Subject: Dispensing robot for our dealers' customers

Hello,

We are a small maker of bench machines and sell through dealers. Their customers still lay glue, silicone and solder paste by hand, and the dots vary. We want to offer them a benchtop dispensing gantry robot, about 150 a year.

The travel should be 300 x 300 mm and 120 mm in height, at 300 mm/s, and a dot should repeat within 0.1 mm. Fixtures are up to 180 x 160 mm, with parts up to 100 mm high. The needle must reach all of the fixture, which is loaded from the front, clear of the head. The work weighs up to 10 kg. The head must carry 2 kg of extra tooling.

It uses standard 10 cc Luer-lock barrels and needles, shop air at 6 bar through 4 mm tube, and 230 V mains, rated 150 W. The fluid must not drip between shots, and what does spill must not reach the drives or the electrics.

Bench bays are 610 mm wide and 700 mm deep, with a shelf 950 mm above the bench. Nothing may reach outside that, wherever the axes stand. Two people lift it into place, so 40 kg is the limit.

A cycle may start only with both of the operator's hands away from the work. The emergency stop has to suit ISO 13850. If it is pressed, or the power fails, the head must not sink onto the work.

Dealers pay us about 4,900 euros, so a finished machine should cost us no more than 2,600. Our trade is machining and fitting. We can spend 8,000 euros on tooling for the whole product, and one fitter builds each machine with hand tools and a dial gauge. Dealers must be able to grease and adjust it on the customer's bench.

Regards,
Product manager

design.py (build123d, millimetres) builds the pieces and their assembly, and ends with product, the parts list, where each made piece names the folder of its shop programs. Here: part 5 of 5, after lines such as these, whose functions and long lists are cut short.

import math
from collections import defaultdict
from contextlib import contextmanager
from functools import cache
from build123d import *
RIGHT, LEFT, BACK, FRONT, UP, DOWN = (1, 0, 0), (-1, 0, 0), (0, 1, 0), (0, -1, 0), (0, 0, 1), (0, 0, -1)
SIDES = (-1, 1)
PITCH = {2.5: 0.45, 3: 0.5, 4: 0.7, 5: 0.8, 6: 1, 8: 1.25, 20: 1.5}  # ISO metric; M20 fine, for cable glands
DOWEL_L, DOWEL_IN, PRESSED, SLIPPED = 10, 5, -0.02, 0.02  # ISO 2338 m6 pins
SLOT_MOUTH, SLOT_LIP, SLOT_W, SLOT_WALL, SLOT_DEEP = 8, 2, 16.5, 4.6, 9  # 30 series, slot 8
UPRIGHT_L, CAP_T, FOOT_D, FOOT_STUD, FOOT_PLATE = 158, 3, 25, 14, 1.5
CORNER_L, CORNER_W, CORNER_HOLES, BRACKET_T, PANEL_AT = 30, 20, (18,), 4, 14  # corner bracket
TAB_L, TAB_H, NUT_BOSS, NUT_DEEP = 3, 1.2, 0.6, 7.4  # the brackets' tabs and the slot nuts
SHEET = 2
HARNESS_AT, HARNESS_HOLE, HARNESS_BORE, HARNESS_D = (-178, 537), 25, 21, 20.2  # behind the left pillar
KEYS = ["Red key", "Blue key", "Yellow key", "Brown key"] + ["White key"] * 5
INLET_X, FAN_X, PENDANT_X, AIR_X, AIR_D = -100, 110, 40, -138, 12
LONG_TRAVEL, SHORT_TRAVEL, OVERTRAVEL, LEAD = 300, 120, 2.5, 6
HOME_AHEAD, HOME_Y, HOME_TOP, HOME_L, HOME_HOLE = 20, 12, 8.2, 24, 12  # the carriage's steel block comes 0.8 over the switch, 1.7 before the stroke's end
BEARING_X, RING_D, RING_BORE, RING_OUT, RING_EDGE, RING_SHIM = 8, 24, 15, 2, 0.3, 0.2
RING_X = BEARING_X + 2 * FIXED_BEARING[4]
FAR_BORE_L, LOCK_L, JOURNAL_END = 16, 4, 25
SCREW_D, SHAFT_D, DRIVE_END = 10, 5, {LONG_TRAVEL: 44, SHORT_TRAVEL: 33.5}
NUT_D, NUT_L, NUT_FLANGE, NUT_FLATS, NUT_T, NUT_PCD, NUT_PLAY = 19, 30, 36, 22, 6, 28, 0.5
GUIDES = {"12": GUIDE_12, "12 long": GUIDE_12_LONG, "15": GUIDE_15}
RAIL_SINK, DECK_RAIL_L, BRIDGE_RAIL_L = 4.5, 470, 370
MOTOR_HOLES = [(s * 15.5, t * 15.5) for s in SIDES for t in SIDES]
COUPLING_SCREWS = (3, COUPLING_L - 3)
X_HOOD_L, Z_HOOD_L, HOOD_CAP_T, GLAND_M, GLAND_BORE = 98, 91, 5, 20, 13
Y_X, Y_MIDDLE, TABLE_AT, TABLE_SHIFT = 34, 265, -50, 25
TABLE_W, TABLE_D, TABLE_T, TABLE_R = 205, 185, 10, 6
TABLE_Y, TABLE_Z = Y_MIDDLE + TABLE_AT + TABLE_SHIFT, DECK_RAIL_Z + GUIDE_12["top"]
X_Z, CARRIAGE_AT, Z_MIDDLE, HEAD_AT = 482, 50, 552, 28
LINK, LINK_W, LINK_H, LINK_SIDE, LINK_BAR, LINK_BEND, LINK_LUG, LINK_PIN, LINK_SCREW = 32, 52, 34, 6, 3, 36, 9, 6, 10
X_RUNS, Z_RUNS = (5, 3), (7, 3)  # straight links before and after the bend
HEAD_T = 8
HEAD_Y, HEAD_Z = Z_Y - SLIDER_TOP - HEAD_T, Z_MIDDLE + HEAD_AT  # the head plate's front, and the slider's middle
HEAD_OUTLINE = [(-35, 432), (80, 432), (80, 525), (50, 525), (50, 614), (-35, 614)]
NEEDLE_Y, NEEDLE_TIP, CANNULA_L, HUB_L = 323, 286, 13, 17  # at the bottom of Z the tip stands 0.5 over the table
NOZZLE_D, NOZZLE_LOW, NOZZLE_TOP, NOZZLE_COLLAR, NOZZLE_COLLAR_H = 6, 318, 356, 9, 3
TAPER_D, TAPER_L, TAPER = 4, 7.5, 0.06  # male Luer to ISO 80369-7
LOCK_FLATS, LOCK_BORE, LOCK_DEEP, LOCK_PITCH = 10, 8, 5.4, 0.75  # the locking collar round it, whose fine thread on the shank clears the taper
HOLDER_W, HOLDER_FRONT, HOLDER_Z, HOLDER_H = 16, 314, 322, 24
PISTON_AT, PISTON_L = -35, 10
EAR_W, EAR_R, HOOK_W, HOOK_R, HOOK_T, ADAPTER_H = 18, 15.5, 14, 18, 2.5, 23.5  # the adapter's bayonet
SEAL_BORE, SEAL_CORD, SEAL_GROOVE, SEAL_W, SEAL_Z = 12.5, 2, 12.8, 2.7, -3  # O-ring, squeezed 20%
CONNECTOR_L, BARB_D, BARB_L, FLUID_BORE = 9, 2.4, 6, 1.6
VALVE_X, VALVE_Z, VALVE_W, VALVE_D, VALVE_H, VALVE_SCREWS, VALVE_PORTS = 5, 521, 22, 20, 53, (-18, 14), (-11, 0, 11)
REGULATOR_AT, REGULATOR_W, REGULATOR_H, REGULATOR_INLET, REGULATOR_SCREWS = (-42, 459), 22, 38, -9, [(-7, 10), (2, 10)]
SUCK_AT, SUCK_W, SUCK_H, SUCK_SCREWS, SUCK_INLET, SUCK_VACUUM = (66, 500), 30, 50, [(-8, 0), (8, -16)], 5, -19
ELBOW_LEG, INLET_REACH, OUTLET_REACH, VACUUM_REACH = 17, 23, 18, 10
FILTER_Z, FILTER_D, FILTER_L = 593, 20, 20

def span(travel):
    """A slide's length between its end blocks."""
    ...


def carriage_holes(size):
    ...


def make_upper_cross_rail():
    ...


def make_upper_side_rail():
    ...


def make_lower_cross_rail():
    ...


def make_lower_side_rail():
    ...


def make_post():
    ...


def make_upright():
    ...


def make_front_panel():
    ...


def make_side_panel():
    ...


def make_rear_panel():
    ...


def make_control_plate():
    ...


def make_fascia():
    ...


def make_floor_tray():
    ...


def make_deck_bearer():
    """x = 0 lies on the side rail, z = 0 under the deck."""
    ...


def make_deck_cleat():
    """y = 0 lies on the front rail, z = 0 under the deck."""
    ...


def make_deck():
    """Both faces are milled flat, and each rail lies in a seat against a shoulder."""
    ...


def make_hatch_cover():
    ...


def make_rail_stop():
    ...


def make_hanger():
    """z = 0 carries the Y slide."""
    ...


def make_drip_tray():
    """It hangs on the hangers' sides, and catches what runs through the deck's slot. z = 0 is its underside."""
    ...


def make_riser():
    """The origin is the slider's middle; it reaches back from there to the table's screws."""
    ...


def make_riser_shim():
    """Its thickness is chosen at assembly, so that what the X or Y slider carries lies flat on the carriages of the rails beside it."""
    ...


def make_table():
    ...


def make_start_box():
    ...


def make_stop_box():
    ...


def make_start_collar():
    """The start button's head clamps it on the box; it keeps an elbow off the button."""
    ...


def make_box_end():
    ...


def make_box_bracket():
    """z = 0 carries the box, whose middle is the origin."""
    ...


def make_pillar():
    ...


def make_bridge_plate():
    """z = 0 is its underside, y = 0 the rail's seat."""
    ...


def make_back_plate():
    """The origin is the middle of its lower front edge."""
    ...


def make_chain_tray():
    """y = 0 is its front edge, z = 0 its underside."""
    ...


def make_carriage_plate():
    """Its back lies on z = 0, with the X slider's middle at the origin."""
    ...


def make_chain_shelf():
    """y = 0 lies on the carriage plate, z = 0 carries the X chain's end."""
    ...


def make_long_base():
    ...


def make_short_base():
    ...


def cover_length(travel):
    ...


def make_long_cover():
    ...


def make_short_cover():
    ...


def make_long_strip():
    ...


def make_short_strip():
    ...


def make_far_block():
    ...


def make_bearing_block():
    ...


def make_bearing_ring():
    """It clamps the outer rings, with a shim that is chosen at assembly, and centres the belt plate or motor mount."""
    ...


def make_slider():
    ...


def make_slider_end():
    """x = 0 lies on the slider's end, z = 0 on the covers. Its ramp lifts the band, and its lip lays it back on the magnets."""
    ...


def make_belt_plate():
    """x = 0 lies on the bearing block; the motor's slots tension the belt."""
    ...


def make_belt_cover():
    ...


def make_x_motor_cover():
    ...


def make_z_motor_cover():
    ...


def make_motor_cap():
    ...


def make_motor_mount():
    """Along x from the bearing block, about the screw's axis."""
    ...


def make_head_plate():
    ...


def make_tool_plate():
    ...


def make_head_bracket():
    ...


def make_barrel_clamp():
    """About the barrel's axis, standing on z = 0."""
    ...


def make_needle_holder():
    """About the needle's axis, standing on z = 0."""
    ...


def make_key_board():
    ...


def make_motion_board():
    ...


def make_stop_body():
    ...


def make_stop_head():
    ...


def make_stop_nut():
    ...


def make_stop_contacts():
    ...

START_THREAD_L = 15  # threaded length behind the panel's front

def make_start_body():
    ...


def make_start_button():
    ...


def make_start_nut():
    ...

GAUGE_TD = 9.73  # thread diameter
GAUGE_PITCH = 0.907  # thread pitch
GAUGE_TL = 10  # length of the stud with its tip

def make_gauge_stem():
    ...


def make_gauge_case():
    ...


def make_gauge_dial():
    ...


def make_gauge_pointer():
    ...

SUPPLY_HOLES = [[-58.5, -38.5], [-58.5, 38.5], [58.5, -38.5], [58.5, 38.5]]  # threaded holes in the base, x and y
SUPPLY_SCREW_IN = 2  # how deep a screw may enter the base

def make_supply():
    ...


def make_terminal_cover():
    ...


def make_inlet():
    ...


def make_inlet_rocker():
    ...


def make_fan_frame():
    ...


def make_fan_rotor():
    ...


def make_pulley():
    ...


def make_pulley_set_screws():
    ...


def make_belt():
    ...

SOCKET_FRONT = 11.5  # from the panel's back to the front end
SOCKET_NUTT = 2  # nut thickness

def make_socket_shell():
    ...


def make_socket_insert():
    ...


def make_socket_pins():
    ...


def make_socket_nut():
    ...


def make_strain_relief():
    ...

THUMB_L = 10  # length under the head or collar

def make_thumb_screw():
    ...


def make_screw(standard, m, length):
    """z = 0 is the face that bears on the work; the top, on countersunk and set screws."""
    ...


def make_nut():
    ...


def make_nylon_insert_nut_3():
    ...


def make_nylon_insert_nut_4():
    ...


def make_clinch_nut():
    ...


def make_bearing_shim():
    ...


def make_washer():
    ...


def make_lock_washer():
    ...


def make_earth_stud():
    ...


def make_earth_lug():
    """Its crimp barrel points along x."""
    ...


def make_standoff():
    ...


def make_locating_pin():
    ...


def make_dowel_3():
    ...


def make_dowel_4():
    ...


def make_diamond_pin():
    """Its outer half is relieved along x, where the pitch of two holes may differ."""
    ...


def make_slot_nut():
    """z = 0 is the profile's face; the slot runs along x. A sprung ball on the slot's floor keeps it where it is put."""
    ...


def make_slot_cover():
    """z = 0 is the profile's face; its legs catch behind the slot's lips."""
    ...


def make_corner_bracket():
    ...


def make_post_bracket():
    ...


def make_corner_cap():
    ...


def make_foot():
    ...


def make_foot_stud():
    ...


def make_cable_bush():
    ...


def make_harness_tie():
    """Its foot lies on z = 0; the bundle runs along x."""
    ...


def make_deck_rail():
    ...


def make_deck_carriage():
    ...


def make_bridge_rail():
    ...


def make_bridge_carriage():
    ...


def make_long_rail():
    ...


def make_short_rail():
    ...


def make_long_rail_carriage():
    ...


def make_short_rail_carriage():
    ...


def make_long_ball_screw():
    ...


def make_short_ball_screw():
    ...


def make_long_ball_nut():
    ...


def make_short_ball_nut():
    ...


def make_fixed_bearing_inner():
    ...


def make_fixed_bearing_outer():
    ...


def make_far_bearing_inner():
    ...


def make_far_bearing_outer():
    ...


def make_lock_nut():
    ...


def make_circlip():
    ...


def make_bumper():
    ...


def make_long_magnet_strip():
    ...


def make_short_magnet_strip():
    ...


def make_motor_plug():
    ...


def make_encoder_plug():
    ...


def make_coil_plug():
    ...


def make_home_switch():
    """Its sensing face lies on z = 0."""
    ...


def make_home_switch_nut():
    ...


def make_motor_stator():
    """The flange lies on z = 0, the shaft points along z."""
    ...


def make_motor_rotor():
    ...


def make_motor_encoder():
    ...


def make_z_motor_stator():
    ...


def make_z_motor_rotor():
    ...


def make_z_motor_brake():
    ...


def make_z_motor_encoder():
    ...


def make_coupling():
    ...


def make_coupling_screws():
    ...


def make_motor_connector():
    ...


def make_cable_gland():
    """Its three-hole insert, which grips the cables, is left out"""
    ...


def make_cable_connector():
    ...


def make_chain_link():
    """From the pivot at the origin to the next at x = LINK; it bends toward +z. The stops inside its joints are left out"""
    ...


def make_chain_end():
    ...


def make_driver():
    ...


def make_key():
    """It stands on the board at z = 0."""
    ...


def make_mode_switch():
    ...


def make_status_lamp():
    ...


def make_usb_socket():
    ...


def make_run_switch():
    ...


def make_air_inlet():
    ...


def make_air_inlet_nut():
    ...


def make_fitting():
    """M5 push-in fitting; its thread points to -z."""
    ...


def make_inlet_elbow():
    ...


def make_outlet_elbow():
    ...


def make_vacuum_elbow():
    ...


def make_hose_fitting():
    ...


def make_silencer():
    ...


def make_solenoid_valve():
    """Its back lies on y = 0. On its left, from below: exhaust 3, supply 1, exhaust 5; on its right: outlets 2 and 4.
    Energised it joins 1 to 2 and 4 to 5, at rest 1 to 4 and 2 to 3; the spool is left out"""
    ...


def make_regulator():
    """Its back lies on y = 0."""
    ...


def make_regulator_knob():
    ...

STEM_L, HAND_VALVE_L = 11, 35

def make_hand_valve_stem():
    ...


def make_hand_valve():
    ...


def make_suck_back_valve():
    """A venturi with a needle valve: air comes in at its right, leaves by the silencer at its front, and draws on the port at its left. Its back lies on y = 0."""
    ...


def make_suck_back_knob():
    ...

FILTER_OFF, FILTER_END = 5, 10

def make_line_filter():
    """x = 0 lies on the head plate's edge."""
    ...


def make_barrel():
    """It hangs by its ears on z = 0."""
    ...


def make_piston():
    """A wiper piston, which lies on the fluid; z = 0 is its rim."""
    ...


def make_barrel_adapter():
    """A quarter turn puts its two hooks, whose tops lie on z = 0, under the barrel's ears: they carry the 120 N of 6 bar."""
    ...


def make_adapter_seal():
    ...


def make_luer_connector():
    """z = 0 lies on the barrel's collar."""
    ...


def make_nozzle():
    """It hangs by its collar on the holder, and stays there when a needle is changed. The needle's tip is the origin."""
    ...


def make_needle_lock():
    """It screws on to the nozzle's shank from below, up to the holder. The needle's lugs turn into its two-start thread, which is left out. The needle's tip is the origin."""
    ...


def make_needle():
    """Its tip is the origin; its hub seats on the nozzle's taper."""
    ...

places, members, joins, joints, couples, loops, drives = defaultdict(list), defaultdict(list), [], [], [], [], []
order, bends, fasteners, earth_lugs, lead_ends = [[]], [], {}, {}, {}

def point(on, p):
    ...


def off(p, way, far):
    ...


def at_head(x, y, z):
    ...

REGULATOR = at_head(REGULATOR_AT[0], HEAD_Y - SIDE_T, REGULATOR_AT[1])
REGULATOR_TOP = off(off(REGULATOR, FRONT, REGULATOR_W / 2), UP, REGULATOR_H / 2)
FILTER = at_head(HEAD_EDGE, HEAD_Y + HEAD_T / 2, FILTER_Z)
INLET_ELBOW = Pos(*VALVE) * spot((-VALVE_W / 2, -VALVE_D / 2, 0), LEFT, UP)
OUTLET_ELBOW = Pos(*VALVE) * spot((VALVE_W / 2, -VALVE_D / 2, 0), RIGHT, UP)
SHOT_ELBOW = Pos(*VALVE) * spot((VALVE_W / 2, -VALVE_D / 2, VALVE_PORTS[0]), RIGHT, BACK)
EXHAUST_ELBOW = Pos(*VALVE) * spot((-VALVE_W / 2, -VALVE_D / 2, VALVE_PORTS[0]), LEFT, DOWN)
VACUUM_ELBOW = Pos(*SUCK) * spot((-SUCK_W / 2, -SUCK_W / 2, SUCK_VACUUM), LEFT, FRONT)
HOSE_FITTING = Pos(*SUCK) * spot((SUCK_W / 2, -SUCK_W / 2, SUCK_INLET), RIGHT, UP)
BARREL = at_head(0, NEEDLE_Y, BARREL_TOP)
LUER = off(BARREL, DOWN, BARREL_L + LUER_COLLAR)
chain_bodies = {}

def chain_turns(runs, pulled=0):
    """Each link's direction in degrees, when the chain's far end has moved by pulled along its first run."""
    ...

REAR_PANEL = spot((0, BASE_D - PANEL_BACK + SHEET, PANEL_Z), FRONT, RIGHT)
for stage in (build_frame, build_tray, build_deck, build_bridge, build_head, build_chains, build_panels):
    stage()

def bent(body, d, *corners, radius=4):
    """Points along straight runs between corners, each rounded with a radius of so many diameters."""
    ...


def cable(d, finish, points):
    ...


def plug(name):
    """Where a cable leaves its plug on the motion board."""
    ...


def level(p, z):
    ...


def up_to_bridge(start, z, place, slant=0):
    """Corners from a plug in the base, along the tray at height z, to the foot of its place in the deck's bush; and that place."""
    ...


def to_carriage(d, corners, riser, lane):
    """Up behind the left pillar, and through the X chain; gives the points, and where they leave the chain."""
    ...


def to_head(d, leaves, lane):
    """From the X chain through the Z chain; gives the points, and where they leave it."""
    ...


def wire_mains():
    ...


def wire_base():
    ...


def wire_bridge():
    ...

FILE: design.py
def wire_head():
    for s, colour in PAIR:
        points, leaves = to_carriage(1.6, *up_to_bridge(off(plug("valve"), RIGHT, s * 1.25), 66 + s, (s - 5.5, 5.5)), 10 + s)
        more, leaves = to_head(1.6, leaves, 6 + s)
        coil, x = off(lead_ends["valve"], RIGHT, s), CARRIAGE_AT + HEAD_OUTLINE[0][0] - 8 - s
        low, high = leaves[2] - 16 + s, coil[2] + 9 + s
        cable(1.6, colour, points + more + bent("head", 1.6, leaves, level(leaves, low), (x, leaves[1], low), (x, leaves[1], high), (x, leaves[1] - 35, high), level(coil, high), coil))

    union, (x, y) = point(REAR_PANEL, (AIR_X, 0, 6)), (HARNESS_AT[0] + 5.7, HARNESS_AT[1] + 5.7)
    points, leaves = to_carriage(4, [union, (union[0], y, union[2]), (x, y, union[2])], (x, y), 15)
    more, leaves = to_head(4, leaves, -4)
    inlet = off(off(REGULATOR, UP, REGULATOR_INLET), BACK, 5)
    y = inlet[1] + 32
    cable(4, HOSE, points + more + bent("head", 4, leaves, off(leaves, DOWN, 20), (leaves[0], y, inlet[2] + 24), (leaves[0], y, inlet[2]), (inlet[0], y, inlet[2]), inlet))

    start, end = off(REGULATOR_TOP, UP, STEM_L + HAND_VALVE_L - 8), point(INLET_ELBOW, (ELBOW_LEG - 8, 0, INLET_REACH))
    cable(4, "white plastic", bent("head", 4, start, level(start, end[2] + 25), off(end, UP, 25), end))
    start, end = point(OUTLET_ELBOW, (ELBOW_LEG - 8, 0, OUTLET_REACH)), point(HOSE_FITTING, (0, 0, 3))
    cable(6, BLACK, [("head", start, UP), ("head", off(start, UP, 14), UP), ("head", at_head(70, 310, 578), (0.92, 0.39, 0)), ("head", (end[0] + 26, end[1], end[2] + 19), DOWN),
                     ("head", off(end, RIGHT, 7), LEFT), ("head", end, LEFT)])
    start, end = (point(elbow, (ELBOW_LEG - 8, 0, VACUUM_REACH)) for elbow in (EXHAUST_ELBOW, VACUUM_ELBOW))
    cable(4, HOSE, bent("head", 4, start, level(start, end[2]), (end[0], start[1], end[2]), end, radius=3.05))  # the vacuum line
    start, axis = point(SHOT_ELBOW, (ELBOW_LEG - 8, 0, INLET_REACH)), (FILTER[0] + FILTER_D / 2, FILTER[1] + FILTER_OFF, FILTER[2])
    behind, mouth = (start[0], HEAD_Y + HEAD_T + 18, start[2]), off(axis, DOWN, FILTER_L / 2 + FILTER_END)
    cable(4, HOSE, bent("head", 4, start, behind, off(behind, UP, 27), off(mouth, DOWN, 10), off(axis, DOWN, FILTER_L / 2)))
    top = off(BARREL, UP, ADAPTER_H)
    cable(4, HOSE, [("head", off(axis, UP, FILTER_L / 2), UP), ("head", off(axis, UP, FILTER_L / 2 + FILTER_END), UP), ("head", at_head(48, 340, 672), (-0.35, -0.1, 0.93)),
                    ("head", at_head(2, 330, 705), LEFT), ("head", at_head(-40, NEEDLE_Y, 658), DOWN), ("head", at_head(-17, NEEDLE_Y, 608), (0.55, 0, -0.83)),
                    ("head", top, DOWN), ("head", off(top, DOWN, 10), DOWN)])
    cable(3, HOSE, bent("head", 3, off(LUER, DOWN, CONNECTOR_L + 1), at_head(0, NEEDLE_Y, NOZZLE_TOP + 1)))


# Rails
#   mains 230 V, 1.7 A: switched inlet with a T 3.15 A fuse -> two short double-insulated wires -> supply, all in the rear left corner
#   earth: inlet -> the rear panel's stud -> the tray's stud -> the supply's case, the 24 V minus and the deck; the serrated slot nuts carry it through the frame's anodising
#   24 V, 6.5 A: supply -> motion board (two wires of 1.5 mm2); behind a 1 A fuse it feeds the fan, the home switches, the stop relays' coils and the 5 V converter
#   24 V between the two stop relays, 0.5 A fuse: Z brake (0.25 A) and air valve (0.05 A); a stop parts it from the supply and from the drivers
#   24 V behind both stop relays, 5.4 A at most, with a soft start and a 30 V clamp: three drivers (1.8 A each from the rail, 2.5 A fuse each)
#   5 V, 0.5 A: converter on the motion board -> controller, key board, pendant; each driver gives its encoder 5 V
# Loads and inputs
#   X, Y, Z motor (3 A a phase, 4.2 A peak): its driver (5 A peak), 6 mm cable, 4 x 0.75 mm2, motor plug; each driver hangs on a 6-pole plug (3 A) with 24 V, step, direction, enable, alarm
#   X, Y, Z encoder: its driver, 5 mm screened cable, encoder plug; the Z cables pass the X chain and the in-line connector
#   Z brake: low-side switch with a 43 V clamp on plug "brake", 3 mm cable, coil plug; it closes when the stop relays drop, and the controller opens the switch with them or when the rail fails
#   air valve: low-side switch on plug "valve", a red and a black wire through both chains, coil plug
#   X, Y, Z home switch: plugs "X home", "Y home", "Z home", 3 mm cables
#   stop button: each of its two NC contacts feeds the coil of one force-guided relay, plug "right box", 6 mm cable; the two start buttons are inputs on "left box" and "right box"
#   fan and run switch: a plug and two wires each; key board, USB socket and pendant socket: a plug and a cable each
#   air, 6 bar: rear union -> both chains -> regulator -> hand valve -> solenoid valve 1
#     during a shot: valve 2 -> filter -> barrel, whose piston drives the fluid through the feed tube, the nozzle and the needle
#     at rest, and after a stop: valve 4 -> black hose -> suck-back venturi, which draws on the barrel through valve 3 and 2; its knob is set to the fluid's head, 2 kPa
cables, BLACK, GREY, HOSE = [], "black rubber", "grey plastic", "#d4d6ee plastic"
PAIR = ((1, "red plastic"), (-1, "black plastic"))
for stage in (wire_mains, wire_base, wire_bridge, wire_head):
    stage()


# ---------------------------------------------------------------- the product

def made(names, material, finish, **more):
    return {name: {"folder": name.lower().replace(" ", "_"), "material": material, "finish": finish, **more} for name in names}


def bought(what, material, finish, grams, *threads):
    return {"bought": what, "material": material, "finish": finish, "grams": grams, **({"threads": list(threads)} if threads else {})}


def thread(d, start, way, length, pitch=None, male=False):
    return {"male": male, "d": d, "pitch": pitch or PITCH[d], "from": list(start), "to": list(off(start, way, length))}


def guide_pieces(rail, carriage, size, length):
    g = GUIDES[size]
    what = f"miniature profile rail and carriage, size {size}, {length} long"
    return {rail: bought(what, "bearing steel", "ground steel", round(length * g["w"] * g["h"] * 0.0068)),
            carriage: bought(what, "bearing steel", "ground steel", round(g["long"] * g["wide"] * g["top"] * 0.003), *[thread(3, (*p, g["top"]), DOWN, g["deep"]) for p in carriage_holes(size)])}


def screw_pieces(size, travel):
    half, what = span(travel) / 2, f"rolled ball screw and nut 10 x 6, stroke {travel}"
    return {f"{size} ball screw": bought(what, "bearing steel", "bright steel", round(1.2 * half + 15), thread(SCREW_D, (-half - BEARING_X, 0, 0), RIGHT, 2 * (half + BEARING_X), LEAD, True),
                                         thread(8, (half + RING_X - 1.5, 0, 0), RIGHT, JOURNAL_END - RING_X + 1.5, 0.75, True)),
            f"{size} ball nut": bought(what, "bearing steel", "grey steel", 75, thread(SCREW_D, (NUT_T, 0, 0), LEFT, NUT_L + NUT_T, LEAD))}


STEPPER = "closed-loop stepper motor, NEMA 17 x 40, 0.42 N m, 3 A, 0.9 mH, with 1000-line encoder"
Z_STEPPER = STEPPER + " and spring-applied brake 0.3 N m 24 V"
STOP, START = "emergency stop button 16 mm, 30 mm head, twist release, 2 NC", "start button 16 mm, momentary, green, 3 A"
GAUGE, FAN = "compact back-entry pressure gauge 40, 0 to 10 bar, G1/8", "axial fan 60 x 60 x 25, 24 V 2 W"
SUPPLY, INLET = "enclosed power supply 24 V 150 W, 6.5 A, 159 x 97 x 30", "IEC appliance inlet with switch and fuse, C14, 10 A, screwed"
SOCKET, PULLEY = "round panel socket M16 x 1, 8 pins, 125 V, 5 A", "timing pulley GT2, 20 teeth, 6 mm belt, bore 5"
CHAIN, COUPLING = "cable chain 28 x 40 inside, pitch 32, radius 52", "slit coupling 16 x 16, bores 5, with set screws"
REGULATOR_UNIT, HAND_VALVE, SUCK_UNIT = "miniature air regulator M5, 0.5 to 7 bar", "push-in hand valve M5, 4 mm tube", "suck-back vacuum ejector with needle valve, M5, 0.5 to 7 bar"
THRUST_BEARING = "angular-contact ball bearing 719/8 AC, 8 x 19 x 6, one of a matched back-to-back pair, preload 30 N"
FOOT, AIR_INLET = "rubber foot 25 x 15 with stud M8 x 14", "push-in bulkhead union M12 x 1, 4 mm tube"
LUER_NOZZLE = "male Luer-lock nozzle with collar and barb, shank 6, and locking collar M6 x 0.75"
motor_threads = [thread(3, (*p, 0), DOWN, 4.5) for p in MOTOR_HOLES]
m5_plug = thread(5, (0, 0, 0), DOWN, 4, male=True)
m20_plug = thread(GLAND_M, (0, 0, 0), DOWN, HOOD_CAP_T, male=True)
ANODISED, PLATED = "#d2d3d8 anodised aluminium", "#9a968c nickel"

pieces = {
    **made(["Upper cross rail", "Upper side rail", "Lower cross rail", "Lower side rail", "Upright", "Post", "Long base", "Short base", "Long cover", "Short cover",
            "X motor cover", "Z motor cover"], "aluminium 6063-T6", ANODISED),
    **made(["Deck bearer", "Deck cleat", "Rail stop", "Hanger", "Riser", "Back plate", "Far block", "Bearing block", "Bearing ring", "Slider", "Belt plate", "Belt cover", "Motor cap", "Motor mount",
            "Start box", "Start collar", "Barrel clamp", "Needle holder"], "aluminium 6061-T6", ANODISED),
    **made(["Stop box"], "aluminium 6061-T6", "#f2c500 paint"),
    **made(["Deck", "Table", "Pillar", "Bridge plate", "Carriage plate", "Head plate", "Tool plate"], "aluminium 6061-T6", PLATED),
    **made(["Front panel", "Side panel", "Rear panel", "Control plate", "Head bracket", "Hatch cover", "Box end"], "aluminium 5052-H32", "#b4b5b6 anodised aluminium"),
    **made(["Floor tray", "Drip tray"], "aluminium 5052-H32", "aluminium"),
    **made(["Chain tray", "Chain shelf", "Box bracket"], "structural steel S355", "zinc steel"),
    **made(["Long strip", "Short strip"], "stainless spring steel 301", "#62626c stainless steel", flexible=True),
    **made(["Riser shim"], "stainless steel 304", "stainless steel"),
    **made(["Slider end"], "PA12", "#cfcfda plastic"),
    **made(["Fascia"], "acrylic", "black plastic"),
    **made(["Key board", "Motion board"], "FR4", "green plastic"),
    **guide_pieces("Deck rail", "Deck carriage", "12", DECK_RAIL_L), **guide_pieces("Bridge rail", "Bridge carriage", "12 long", BRIDGE_RAIL_L),
    **guide_pieces("Long rail", "Long rail carriage", "15", span(LONG_TRAVEL) - 2), **guide_pieces("Short rail", "Short rail carriage", "15", span(SHORT_TRAVEL) - 2),
    **screw_pieces("Long", LONG_TRAVEL), **screw_pieces("Short", SHORT_TRAVEL),
    **{name: {"bought": f"{standard} M{m}x{length}", "finish": "zinc steel"} for name, (standard, m, length) in fasteners.items()},
    **{name: bought("key switch 6 x 6 with cap 8 x 11, 50 mA", "ABS", colour + " plastic", 1)
       for name, colour in zip(KEYS, ("#c8555a", "#3f86b0", "#d9c84a", "#80605a", "white"))},
    "Nut": {"bought": "ISO4032 M4"},
    **{f"Nylon insert nut {m}": {"bought": f"ISO10511 M{m}"} for m in (3, 4)},
    "Clinch nut": {"bought": "CLINCH M3"},
    "Bearing shim": bought("shim ring 17 x 24 x 0.2, steel, DIN 988", "steel", "steel", 0.35),
    "Washer": {"bought": "ISO7089 M3"},
    "Earth stud": {"bought": "ISO7380 M4x12"},
    "Earth lug": bought("ring terminal M4, 1.5 mm2", "copper", "tin", 0.7),
    "Lock washer": bought("toothed lock washer M4", "spring steel", "zinc steel", 0.13),
    "Standoff": {"bought": "STANDOFF M3x8"},
    "Locating pin": bought("hardened dowel pin 4 m6 x 20, steel, ISO 8734", "hardened steel, 60 HRC", "ground steel", 1.97),
    **{f"Dowel {d}": {"bought": f"ISO2338 {d}x{DOWEL_L}"} for d in (3, 4)},
    "Circlip": {"bought": "DIN6799 4"},
    "Diamond pin": bought("hardened dowel pin 4 m6 x 10, steel, ISO 8734, one half relieved to a diamond", "hardened steel, 60 HRC", "ground steel", 0.8),
    "Fixed bearing inner": bought(THRUST_BEARING, "bearing steel", "ground steel", 2.2),
    "Fixed bearing outer": bought(THRUST_BEARING, "bearing steel", "ground steel", 4.8),
    "Far bearing inner": {"bought": "BEARING 686"},
    "Far bearing outer": {"bought": "BEARING 686"},
    "Slot nut": bought("serrated T-slot nut with spring ball for 30 series profile, slot 8, M5", "mild steel", "zinc steel", 8, thread(5, (0, 0, NUT_BOSS - SLOT_LIP), DOWN, NUT_DEEP + NUT_BOSS - SLOT_LIP)),
    "Slot cover": bought("snap-in cover strip for slot 8, cut to length", "PP", "#c6c7cc plastic", 6),
    "Corner bracket": bought("die-cast corner bracket 30 x 30 x 20, cheeks tapped M4", "aluminium A380", "aluminium", 19,
                             *[thread(4, (PANEL_AT, s * CORNER_W / 2, PANEL_AT), (0, -s, 0), BRACKET_T) for s in SIDES]),
    "Post bracket": bought("die-cast corner bracket 55 x 55 x 28", "aluminium A380", "#e4e4e6 paint", 58),
    "Corner cap": bought("end cap for quarter-round profile 30", "PA6", "#4a4a50 plastic", 3),
    "Foot": bought(FOOT, "rubber", "black rubber", 8),
    "Foot stud": bought(FOOT, "mild steel", "zinc steel", 11, thread(8, (0, 0, 0), UP, FOOT_STUD, male=True)),
    "Cable bush": bought("snap-in cable bush 25 x 21, for 8 mm plate", "PA6", "black plastic", 2),
    "Harness tie": bought("cable tie 4.8 with screw mount M4, nylon", "PA6", "black plastic", 1.5),
    "Strain relief": bought("strain relief bushing, hole 12 x 10.8, round cord 6", "PA6", "black plastic", 1.56),
    "Lock nut": bought("self-locking bearing nut M8 x 0.75", "steel", "blackened steel", 1.3, thread(8, (0, 0, 0), UP, LOCK_L, 0.75)),
    "Bumper": bought("polyurethane bumper sleeve 20 x 13.5", "TPU", "black plastic", 5),
    **{f"{size} magnet strip": bought("self-adhesive flexible magnet strip 2 x 1, cut to length", "bonded ferrite", "black plastic", round(0.007 * cover_length(travel), 1))
       for size, travel in (("Long", LONG_TRAVEL), ("Short", SHORT_TRAVEL))},
    "Motor plug": bought("keyed crimp plug, 4 poles, 5 A", "PA6", "white plastic", 0.5),
    "Encoder plug": bought("keyed crimp plug, 6 poles, 1 A", "PA6", "white plastic", 0.4),
    "Coil plug": bought("keyed crimp plug, 2 poles, 1 A", "PA6", "light grey plastic", 0.2),
    "Home switch": bought("inductive proximity switch M5 x 0.5, 24 V, 1.5 mm", "stainless steel 303", "stainless steel", 4, thread(5, (0, 0, 0), DOWN, HOME_L, 0.5, True)),
    "Home switch nut": bought("thin nut M5 x 0.5, 7 across flats", "stainless steel 303", "stainless steel", 0.45, thread(5, (0, 0, 0), UP, 2.5, 0.5)),
    "Motor stator": bought(STEPPER, "laminated steel", "black paint", 215, *motor_threads),
    "Motor rotor": bought(STEPPER, "steel", "ground steel", 70),
    "Motor encoder": bought(STEPPER, "PC", "black plastic", 12),
    "Z motor stator": bought(Z_STEPPER, "laminated steel", "black paint", 215, *motor_threads),
    "Z motor rotor": bought(Z_STEPPER, "steel", "ground steel", 72),
    "Z motor brake": bought(Z_STEPPER, "steel", "zinc steel", 110),
    "Z motor encoder": bought(Z_STEPPER, "PC", "black plastic", 12),
    "Coupling": bought(COUPLING, "aluminium 7075-T6", "aluminium", 7, *[thread(3, (x, 0, SHAFT_D / 2), UP, 5.5) for x in COUPLING_SCREWS]),
    "Coupling screws": bought(COUPLING, "steel", "black steel", 0.5, *[thread(3, (x, 0, SHAFT_D / 2), UP, 5, male=True) for x in COUPLING_SCREWS]),
    "Pulley": bought(PULLEY, "aluminium 6061", "aluminium", 6, *[thread(3, off((0, 0, 3.5), way, 2.5), way, 5.5) for way in (RIGHT, BACK)]),
    "Pulley set screws": bought(PULLEY, "steel", "black steel", 0.5, *[thread(3, off((0, 0, 3.5), way, 2.5), way, 5, male=True) for way in (RIGHT, BACK)]),
    "Belt": {**bought("timing belt GT2, 6 wide, endless, 188 long, 94 teeth", "rubber", "black rubber", 1.5), "flexible": True},
    "Motor connector": bought("round motor connector with M20 nipple, 12 poles, 5 A", "PA6", "black plastic", 45, m20_plug),
    "Cable gland": bought("cable gland M20, short thread", "PA6", "black plastic", 9, m20_plug),
    "Cable connector": bought("round in-line connector, 12 poles, 5 A", "PA6", "black plastic", 50),
    "Chain link": bought(CHAIN, "PA6-GF30", "#26282a plastic", 16),
    "Chain end": bought(CHAIN, "PA6-GF30", "#26282a plastic", 18, *[thread(3, (LINK / 2, s * LINK_SCREW, t * LINK_H / 2), (0, 0, -t), LINK_BAR) for s in SIDES for t in SIDES]),
    "Driver": bought("closed-loop stepper driver 20 to 50 V, 5 A peak", "aluminium", "black paint", 120),
    "Supply": bought(SUPPLY, "aluminium", "aluminium", 480, *[thread(3, (*p, 0), UP, SUPPLY_SCREW_IN) for p in SUPPLY_HOLES]),
    "Terminal cover": bought(SUPPLY, "PC", "clear", 2),
    "Inlet": bought(INLET, "PA6", "black plastic", 28),
    "Inlet rocker": bought(INLET, "PC", "red plastic", 1.5),
    "Fan frame": bought(FAN, "PBT-GF30", "black plastic", 38),
    "Fan rotor": bought(FAN, "PBT-GF30", "dark grey plastic", 26),
    "Socket shell": bought(SOCKET, "zinc", "nickel", 9.6, thread(16, (0, 0, 0), UP, SOCKET_FRONT, 1, True)),
    "Socket insert": bought(SOCKET, "PA6", "black plastic", 1.2),
    "Socket pins": bought(SOCKET, "brass", "brass", 0.9),
    "Socket nut": bought(SOCKET, "brass", "nickel", 1.4, thread(16, (0, 0, SHEET), UP, SOCKET_NUTT, 1)),
    "Stop body": bought(STOP, "PA6", "black plastic", 5, thread(16, (0, 0, -0.5), DOWN, 9, 1, True)),
    "Stop head": bought(STOP, "PA6", "#b02828 plastic", 6),
    "Stop nut": bought(STOP, "PA6", "grey plastic", 1.5, thread(16, (0, 0, -SHEET), DOWN, 3.9, 1)),
    "Stop contacts": bought(STOP, "PA6", "grey plastic", 5),

    "Start body": bought(START, "PA6", "black plastic", 6, thread(16, (0, 0, 0), DOWN, START_THREAD_L, 1, True)),
    "Start button": bought(START, "PC", "#3fc040 plastic", 1),
    "Start nut": bought(START, "brass", "nickel", 2.4, thread(16, (0, 0, -SHEET), DOWN, 3, 1)),
    "Mode switch": bought("slide switch, two positions, 0.3 A", "PA6", "grey plastic", 1),
    "Status lamp": bought("LED light bar 20 x 5, 20 mA", "PC", "#77787a plastic", 1),
    "USB socket": bought("snap-in USB B socket with serial converter", "PA6", "#bfc0c2 plastic", 5),
    "Run switch": bought("snap-in rocker switch 17 x 17, 3 A", "PA6", "black plastic", 4),
    "Air inlet": bought(AIR_INLET, "brass", "nickel", 18, thread(AIR_D, (0, 0, 0), DOWN, 14, 1, True)),
    "Air inlet nut": bought(AIR_INLET, "brass", "nickel", 1.4, thread(AIR_D, (0, 0, 0), UP, 3, 1)),
    "Fitting": bought("push-in air fitting M5, 4 mm tube", "brass", "nickel", 7, m5_plug),
    "Inlet elbow": bought("long push-in air elbow M5, 4 mm tube", "PBT", "white plastic", 6, m5_plug),
    "Outlet elbow": bought("long push-in air elbow M5, 6 mm tube", "PBT", "light grey plastic", 7, m5_plug),
    "Vacuum elbow": bought("push-in air elbow M5, 4 mm tube", "brass", "brass", 9, m5_plug),
    "Hose fitting": bought("push-in air fitting M5, 6 mm tube", "PBT", "black plastic", 2, m5_plug),
    "Silencer": bought("sintered air silencer M5", "brass", "brass", 4, m5_plug),
    "Solenoid valve": bought("5/2 solenoid air valve M5, direct acting, vacuum to 7 bar, 24 V 1 W", "PBT", "#efecd8 plastic", 45,
                             *[thread(5, (VALVE_W / 2, -VALVE_D / 2, z), LEFT, 5) for z in VALVE_PORTS[:2]],
                             *[thread(5, (-VALVE_W / 2, -VALVE_D / 2, z), RIGHT, 5) for z in VALVE_PORTS]),
    "Regulator": bought(REGULATOR_UNIT, "aluminium", "aluminium", 45, thread(GAUGE_TD, (0, -REGULATOR_W, 0), BACK, GAUGE_TL, GAUGE_PITCH), thread(5, (0, 0, REGULATOR_INLET), FRONT, 5),
                        thread(5, (0, -REGULATOR_W / 2, REGULATOR_H / 2), DOWN, 5), *[thread(3, (x, 0, z), FRONT, 6) for x, z in REGULATOR_SCREWS]),
    "Regulator knob": bought(REGULATOR_UNIT, "acetal (POM)", "#d8d0b8 plastic", 6),
    "Gauge stem": bought(GAUGE, "brass", "brass", 13, thread(GAUGE_TD, (0, 0, 0), DOWN, 8, GAUGE_PITCH, True)),
    "Gauge case": bought(GAUGE, "steel", "chrome", 35),
    "Gauge dial": bought(GAUGE, "aluminium", "white paint", 1.5),
    "Gauge pointer": bought(GAUGE, "aluminium", "black paint", 0.15),
    "Hand valve stem": bought(HAND_VALVE, "brass", "black paint", 9, m5_plug),
    "Hand valve": bought(HAND_VALVE, "PBT", "white plastic", 10),
    "Suck back valve": bought(SUCK_UNIT, "PBT", "#dedcda plastic", 70, thread(5, (SUCK_W / 2, -SUCK_W / 2, SUCK_INLET), LEFT, 5),
                              thread(5, (-SUCK_W / 2, -SUCK_W / 2, SUCK_VACUUM), RIGHT, 5), thread(5, (0, -SUCK_W, 0), BACK, 5)),
    "Suck back knob": bought(SUCK_UNIT, "acetal (POM)", "white plastic", 15),
    "Line filter": bought("in-line air filter, push-in 4 mm", "PBT", "white plastic", 10),
    "Barrel": bought("dispensing barrel 10 cc, Luer lock", "PP", "#c4c8dc plastic", 8),
    "Barrel adapter": bought("bayonet barrel head 10 cc, push-in 4 mm air tube", "acetal (POM)", "#b8b8bc plastic", 12),
    "Adapter seal": {"bought": f"ORING {SEAL_BORE}x{SEAL_CORD}"},
    "Luer connector": bought("female Luer lock with barb, 3 x 2 tube", "PP", "white plastic", 0.4),
    "Thumb screw": bought("knurled thumb screw M4 x 10, low, head 16 x 3.5", "stainless steel 303", "stainless steel", 6.1, thread(4, (0, 0, 0), DOWN, THUMB_L, male=True)),
    "Piston": bought("wiper piston for a 10 cc barrel", "HDPE", "white plastic", 0.6),
    "Nozzle": bought(LUER_NOZZLE, "stainless steel 304", "stainless steel", 9.7, thread(NOZZLE_D, (0, 0, NOZZLE_LOW - NEEDLE_TIP), UP, 5, LOCK_PITCH, True)),
    "Needle lock": bought(LUER_NOZZLE, "stainless steel 304", "stainless steel", 3.4, thread(NOZZLE_D, (0, 0, NOZZLE_LOW - NEEDLE_TIP), UP, HOLDER_Z - NOZZLE_LOW, LOCK_PITCH)),
    "Needle": bought("dispensing needle 18 gauge x 13, metal Luer hub", "stainless steel 304", "stainless steel", 1.8),
}


def pose(x, y, z):
    """The three axes, and the chains' links as they roll with them."""
    move = {"x": x, "y": y, "z": z}
    for name, runs, pulled in (("x", X_RUNS, x), ("z", Z_RUNS, -z)):
        turned = [a - b for a, b in zip(chain_turns(runs, pulled), chain_turns(runs))]
        move.update({body: round(turned[k] - turned[k - 1], 3) for k, body in enumerate(chain_bodies[name][:-1]) if k})
    return move


def show():
    (left, right), (front, rear), (low, top) = (next(joint["range"] for joint in joints if joint["name"] == name) for name in "xyz")
    bead = [(x, y, low) for x, y in ((-66, 18), (34, 18), (34, 148), (-66, 148), (-66, 18))]
    stops, steps = [(0, 0, 0), (left, rear, top), (right, front, top), (*bead[0][:2], -40), *bead, (*bead[0][:2], -40), (0, 0, 0)], []
    for a, b in zip(stops, stops[1:]):
        count = max(1, math.ceil(max(abs(b[0] - a[0]), abs(b[2] - a[2])) / 8))
        seconds = round(max(abs(v - u) for u, v in zip(a, b)) / (180 if a in bead else 280) / count, 3)
        steps += [{"move": pose(*[round(u + (v - u) * k / count, 2) for u, v in zip(a, b)]), "seconds": seconds, "steady": True} for k in range(1, count + 1)]
    return steps


if __name__ == "__main__":
    def copies(name, piece):
        return [at * piece for at in places[name]]

    assembly = Compound(children=[
        *copies("Upright", make_upright()),  # Upright
        *copies("Slot nut", make_slot_nut()),  # Slot nut
        *copies("Corner cap", make_corner_cap()),  # Corner cap
        *copies("Foot", make_foot()),  # Foot
        *copies("Foot stud", make_foot_stud()),  # Foot stud
        *copies("Lower cross rail", make_lower_cross_rail()),  # Lower cross rail
        *copies("Corner bracket", make_corner_bracket()),  # Corner bracket
        *copies("Lower side rail", make_lower_side_rail()),  # Lower side rail
        *copies("Upper cross rail", make_upper_cross_rail()),  # Upper cross rail
        *copies("Upper side rail", make_upper_side_rail()),  # Upper side rail
        *copies("Deck bearer", make_deck_bearer()),  # Deck bearer
        *copies("Deck cleat", make_deck_cleat()),  # Deck cleat
        *copies("Slot cover", make_slot_cover()),  # Slot cover
        *copies("Floor tray", make_floor_tray()),  # Floor tray
        *copies("Standoff", make_standoff()),  # Standoff
        *copies("Clinch nut", make_clinch_nut()),  # Clinch nut
        *copies("Supply", make_supply()),  # Supply
        *copies("Terminal cover", make_terminal_cover()),  # Terminal cover
        *copies("Washer", make_washer()),  # Washer
        *copies("Driver", make_driver()),  # Driver
        *copies("Motion board", make_motion_board()),  # Motion board
        *copies("Earth stud", make_earth_stud()),  # Earth stud
        *copies("Nut", make_nut()),  # Nut
        *copies("Earth lug", make_earth_lug()),  # Earth lug
        *copies("Lock washer", make_lock_washer()),  # Lock washer
        *copies("Deck", make_deck()),  # Deck
        *copies("Cable bush", make_cable_bush()),  # Cable bush
        *copies("Deck rail", make_deck_rail()),  # Deck rail
        *copies("Deck carriage", make_deck_carriage()),  # Deck carriage
        *copies("Rail stop", make_rail_stop()),  # Rail stop
        *copies("Pillar", make_pillar()),  # Pillar
        *copies("Dowel 4", make_dowel_4()),  # Dowel 4
        *copies("Diamond pin", make_diamond_pin()),  # Diamond pin
        *copies("Harness tie", make_harness_tie()),  # Harness tie
        *copies("Long base", make_long_base()),  # Long base
        *copies("Dowel 3", make_dowel_3()),  # Dowel 3
        *copies("Long rail", make_long_rail()),  # Long rail
        *copies("Long rail carriage", make_long_rail_carriage()),  # Long rail carriage
        *copies("Long ball screw", make_long_ball_screw()),  # Long ball screw
        *copies("Long ball nut", make_long_ball_nut()),  # Long ball nut
        *copies("Slider", make_slider()),  # Slider
        *copies("Bearing block", make_bearing_block()),  # Bearing block
        *copies("Bumper", make_bumper()),  # Bumper
        *copies("Fixed bearing inner", make_fixed_bearing_inner()),  # Fixed bearing inner
        *copies("Fixed bearing outer", make_fixed_bearing_outer()),  # Fixed bearing outer
        *copies("Lock nut", make_lock_nut()),  # Lock nut
        *copies("Bearing ring", make_bearing_ring()),  # Bearing ring
        *copies("Bearing shim", make_bearing_shim()),  # Bearing shim
        *copies("Far bearing inner", make_far_bearing_inner()),  # Far bearing inner
        *copies("Far bearing outer", make_far_bearing_outer()),  # Far bearing outer
        *copies("Circlip", make_circlip()),  # Circlip
        *copies("Far block", make_far_block()),  # Far block
        *copies("Belt plate", make_belt_plate()),  # Belt plate
        *copies("Home switch", make_home_switch()),  # Home switch
        *copies("Home switch nut", make_home_switch_nut()),  # Home switch nut
        *copies("Long strip", make_long_strip()),  # Long strip
        *copies("Long cover", make_long_cover()),  # Long cover
        *copies("Long magnet strip", make_long_magnet_strip()),  # Long magnet strip
        *copies("Slider end", make_slider_end()),  # Slider end
        *copies("Motor stator", make_motor_stator()),  # Motor stator
        *copies("Motor rotor", make_motor_rotor()),  # Motor rotor
        *copies("Motor encoder", make_motor_encoder()),  # Motor encoder
        *copies("Motor plug", make_motor_plug()),  # Motor plug
        *copies("Encoder plug", make_encoder_plug()),  # Encoder plug
        *copies("Pulley", make_pulley()),  # Pulley
        *copies("Pulley set screws", make_pulley_set_screws()),  # Pulley set screws
        *copies("Belt", make_belt()),  # Belt
        *copies("Belt cover", make_belt_cover()),  # Belt cover
        *copies("Hanger", make_hanger()),  # Hanger
        *copies("Drip tray", make_drip_tray()),  # Drip tray
        *copies("Hatch cover", make_hatch_cover()),  # Hatch cover
        *copies("Riser shim", make_riser_shim()),  # Riser shim
        *copies("Riser", make_riser()),  # Riser
        *copies("Table", make_table()),  # Table
        *copies("Locating pin", make_locating_pin()),  # Locating pin
        *copies("Post", make_post()),  # Post
        *copies("Post bracket", make_post_bracket()),  # Post bracket
        *copies("Bridge plate", make_bridge_plate()),  # Bridge plate
        *copies("Back plate", make_back_plate()),  # Back plate
        *copies("Bridge rail", make_bridge_rail()),  # Bridge rail
        *copies("Bridge carriage", make_bridge_carriage()),  # Bridge carriage
        *copies("X motor cover", make_x_motor_cover()),  # X motor cover
        *copies("Motor cap", make_motor_cap()),  # Motor cap
        *copies("Motor connector", make_motor_connector()),  # Motor connector
        *copies("Carriage plate", make_carriage_plate()),  # Carriage plate
        *copies("Short base", make_short_base()),  # Short base
        *copies("Short rail", make_short_rail()),  # Short rail
        *copies("Short rail carriage", make_short_rail_carriage()),  # Short rail carriage
        *copies("Short ball screw", make_short_ball_screw()),  # Short ball screw
        *copies("Short ball nut", make_short_ball_nut()),  # Short ball nut
        *copies("Coupling", make_coupling()),  # Coupling
        *copies("Coupling screws", make_coupling_screws()),  # Coupling screws
        *copies("Motor mount", make_motor_mount()),  # Motor mount
        *copies("Z motor stator", make_z_motor_stator()),  # Z motor stator
        *copies("Z motor rotor", make_z_motor_rotor()),  # Z motor rotor
        *copies("Z motor brake", make_z_motor_brake()),  # Z motor brake
        *copies("Z motor encoder", make_z_motor_encoder()),  # Z motor encoder
        *copies("Coil plug", make_coil_plug()),  # Coil plug
        *copies("Short strip", make_short_strip()),  # Short strip
        *copies("Short cover", make_short_cover()),  # Short cover
        *copies("Short magnet strip", make_short_magnet_strip()),  # Short magnet strip
        *copies("Z motor cover", make_z_motor_cover()),  # Z motor cover
        *copies("Cable gland", make_cable_gland()),  # Cable gland
        *copies("Head plate", make_head_plate()),  # Head plate
        *copies("Barrel clamp", make_barrel_clamp()),  # Barrel clamp
        *copies("Tool plate", make_tool_plate()),  # Tool plate
        *copies("Needle holder", make_needle_holder()),  # Needle holder
        *copies("Nozzle", make_nozzle()),  # Nozzle
        *copies("Needle lock", make_needle_lock()),  # Needle lock
        *copies("Needle", make_needle()),  # Needle
        *copies("Head bracket", make_head_bracket()),  # Head bracket
        *copies("Regulator", make_regulator()),  # Regulator
        *copies("Regulator knob", make_regulator_knob()),  # Regulator knob
        *copies("Gauge stem", make_gauge_stem()),  # Gauge stem
        *copies("Gauge case", make_gauge_case()),  # Gauge case
        *copies("Gauge dial", make_gauge_dial()),  # Gauge dial
        *copies("Gauge pointer", make_gauge_pointer()),  # Gauge pointer
        *copies("Hand valve stem", make_hand_valve_stem()),  # Hand valve stem
        *copies("Hand valve", make_hand_valve()),  # Hand valve
        *copies("Fitting", make_fitting()),  # Fitting
        *copies("Chain end", make_chain_end()),  # Chain end
        *copies("Barrel", make_barrel()),  # Barrel
        *copies("Luer connector", make_luer_connector()),  # Luer connector
        *copies("Piston", make_piston()),  # Piston
        *copies("Barrel adapter", make_barrel_adapter()),  # Barrel adapter
        *copies("Adapter seal", make_adapter_seal()),  # Adapter seal
        *copies("Thumb screw", make_thumb_screw()),  # Thumb screw
        *copies("Solenoid valve", make_solenoid_valve()),  # Solenoid valve
        *copies("Silencer", make_silencer()),  # Silencer
        *copies("Inlet elbow", make_inlet_elbow()),  # Inlet elbow
        *copies("Outlet elbow", make_outlet_elbow()),  # Outlet elbow
        *copies("Vacuum elbow", make_vacuum_elbow()),  # Vacuum elbow
        *copies("Suck back valve", make_suck_back_valve()),  # Suck back valve
        *copies("Suck back knob", make_suck_back_knob()),  # Suck back knob
        *copies("Hose fitting", make_hose_fitting()),  # Hose fitting
        *copies("Line filter", make_line_filter()),  # Line filter
        *copies("Chain tray", make_chain_tray()),  # Chain tray
        *copies("Chain shelf", make_chain_shelf()),  # Chain shelf
        *copies("Chain link", make_chain_link()),  # Chain link
        *copies("Cable connector", make_cable_connector()),  # Cable connector
        *copies("Front panel", make_front_panel()),  # Front panel
        *copies("Control plate", make_control_plate()),  # Control plate
        *copies("Fascia", make_fascia()),  # Fascia
        *copies("Key board", make_key_board()),  # Key board
        *copies("Red key", make_key()),  # Red key
        *copies("Blue key", make_key()),  # Blue key
        *copies("Yellow key", make_key()),  # Yellow key
        *copies("Brown key", make_key()),  # Brown key
        *copies("White key", make_key()),  # White key
        *copies("Mode switch", make_mode_switch()),  # Mode switch
        *copies("Status lamp", make_status_lamp()),  # Status lamp
        *copies("USB socket", make_usb_socket()),  # USB socket
        *copies("Run switch", make_run_switch()),  # Run switch
        *copies("Rear panel", make_rear_panel()),  # Rear panel
        *copies("Inlet", make_inlet()),  # Inlet
        *copies("Inlet rocker", make_inlet_rocker()),  # Inlet rocker
        *copies("Nylon insert nut 3", make_nylon_insert_nut_3()),  # Nylon insert nut 3
        *copies("Fan frame", make_fan_frame()),  # Fan frame
        *copies("Fan rotor", make_fan_rotor()),  # Fan rotor
        *copies("Nylon insert nut 4", make_nylon_insert_nut_4()),  # Nylon insert nut 4
        *copies("Socket shell", make_socket_shell()),  # Socket shell
        *copies("Socket insert", make_socket_insert()),  # Socket insert
        *copies("Socket pins", make_socket_pins()),  # Socket pins
        *copies("Socket nut", make_socket_nut()),  # Socket nut
        *copies("Air inlet", make_air_inlet()),  # Air inlet
        *copies("Air inlet nut", make_air_inlet_nut()),  # Air inlet nut
        *copies("Side panel", make_side_panel()),  # Side panel
        *copies("Strain relief", make_strain_relief()),  # Strain relief
        *copies("Box bracket", make_box_bracket()),  # Box bracket
        *copies("Start box", make_start_box()),  # Start box
        *copies("Box end", make_box_end()),  # Box end
        *copies("Start collar", make_start_collar()),  # Start collar
        *copies("Start body", make_start_body()),  # Start body
        *copies("Start button", make_start_button()),  # Start button
        *copies("Start nut", make_start_nut()),  # Start nut
        *copies("Stop box", make_stop_box()),  # Stop box
        *copies("Stop body", make_stop_body()),  # Stop body
        *copies("Stop head", make_stop_head()),  # Stop head
        *copies("Stop nut", make_stop_nut()),  # Stop nut
        *copies("Stop contacts", make_stop_contacts()),  # Stop contacts
        *copies("Countersunk screw M3x6", make_screw("ISO10642", 3, 6)),  # Countersunk screw M3x6
        *copies("Countersunk screw M3x10", make_screw("ISO10642", 3, 10)),  # Countersunk screw M3x10
        *copies("Countersunk screw M5x16", make_screw("ISO10642", 5, 16)),  # Countersunk screw M5x16
        *copies("Countersunk screw M6x20", make_screw("ISO10642", 6, 20)),  # Countersunk screw M6x20
        *copies("Set screw M3x6", make_screw("ISO4026", 3, 6)),  # Set screw M3x6
        *copies("Cap screw M2.5x12", make_screw("ISO4762", 2.5, 12)),  # Cap screw M2.5x12
        *copies("Cap screw M3x8", make_screw("ISO4762", 3, 8)),  # Cap screw M3x8
        *copies("Cap screw M3x10", make_screw("ISO4762", 3, 10)),  # Cap screw M3x10
        *copies("Cap screw M3x12", make_screw("ISO4762", 3, 12)),  # Cap screw M3x12
        *copies("Cap screw M3x16", make_screw("ISO4762", 3, 16)),  # Cap screw M3x16
        *copies("Cap screw M3x20", make_screw("ISO4762", 3, 20)),  # Cap screw M3x20
        *copies("Cap screw M3x25", make_screw("ISO4762", 3, 25)),  # Cap screw M3x25
        *copies("Cap screw M3x35", make_screw("ISO4762", 3, 35)),  # Cap screw M3x35
        *copies("Cap screw M4x10", make_screw("ISO4762", 4, 10)),  # Cap screw M4x10
        *copies("Cap screw M4x12", make_screw("ISO4762", 4, 12)),  # Cap screw M4x12
        *copies("Cap screw M4x16", make_screw("ISO4762", 4, 16)),  # Cap screw M4x16
        *copies("Cap screw M4x20", make_screw("ISO4762", 4, 20)),  # Cap screw M4x20
        *copies("Cap screw M4x30", make_screw("ISO4762", 4, 30)),  # Cap screw M4x30
        *copies("Cap screw M4x35", make_screw("ISO4762", 4, 35)),  # Cap screw M4x35
        *copies("Cap screw M5x12", make_screw("ISO4762", 5, 12)),  # Cap screw M5x12
        *copies("Cap screw M5x20", make_screw("ISO4762", 5, 20)),  # Cap screw M5x20
        *copies("Cap screw M5x25", make_screw("ISO4762", 5, 25)),  # Cap screw M5x25
        *copies("Cap screw M6x25", make_screw("ISO4762", 6, 25)),  # Cap screw M6x25
        *copies("Cap screw M8x25", make_screw("ISO4762", 8, 25)),  # Cap screw M8x25
        *copies("Button screw M3x4", make_screw("ISO7380", 3, 4)),  # Button screw M3x4
        *copies("Button screw M3x5", make_screw("ISO7380", 3, 5)),  # Button screw M3x5
        *copies("Button screw M3x6", make_screw("ISO7380", 3, 6)),  # Button screw M3x6
        *copies("Button screw M3x8", make_screw("ISO7380", 3, 8)),  # Button screw M3x8
        *copies("Button screw M3x12", make_screw("ISO7380", 3, 12)),  # Button screw M3x12
        *copies("Button screw M4x6", make_screw("ISO7380", 4, 6)),  # Button screw M4x6
        *copies("Button screw M4x8", make_screw("ISO7380", 4, 8)),  # Button screw M4x8
        *copies("Button screw M4x10", make_screw("ISO7380", 4, 10)),  # Button screw M4x10
        *copies("Button screw M4x12", make_screw("ISO7380", 4, 12)),  # Button screw M4x12
        *copies("Button screw M5x10", make_screw("ISO7380", 5, 10)),  # Button screw M5x10
        *copies("Button screw M5x16", make_screw("ISO7380", 5, 16)),  # Button screw M5x16
    ])

    product = {
        "name": "Benchtop dispensing gantry robot",
        "yearly": 150,
        "pieces": pieces,
        "bodies": {"frame": members["frame"], **members},
        "joins": joins,
        "joints": sorted(joints, key=lambda joint: (joint["type"] != "slide", joint["name"][0])),
        "couples": couples,
        "loops": loops,
        "bends": bends,
        "drives": drives,
        "tools": [{"on": "Needle-1", "at": at_head(0, NEEDLE_Y, NEEDLE_TIP), "payload_kg": 2}, {"on": "Table-1", "at": (Y_X, TABLE_Y, TABLE_Z + TABLE_T), "payload_kg": 10}],
        "carries": [{"on": ["Table-1"], "newtons": 100}],
        "cables": cables,
        "order": order[0],
        "show": show(),
        "spec": {"grams": 34000,
                 "volts": 230, "watts": 150,
                 "flows": [{"of": "glue", "bar": 6, "in": off(BARREL, UP, PISTON_AT - PISTON_L - 2), "out": off(LUER, DOWN, CONNECTOR_L + BARB_L - 1), "bore": 1.5},
                           {"of": "glue", "bar": 6, "in": at_head(0, NEEDLE_Y, NOZZLE_TOP + BARB_L - 1), "out": at_head(0, NEEDLE_Y, NOZZLE_LOW - TAPER_L + 1), "bore": 1.5},
                           {"of": "air", "bar": 6, "in": off(off(REGULATOR, UP, REGULATOR_INLET), BACK, 13), "out": off(REGULATOR_TOP, UP, STEM_L + HAND_VALVE_L - 2), "bore": 2}]},
    }
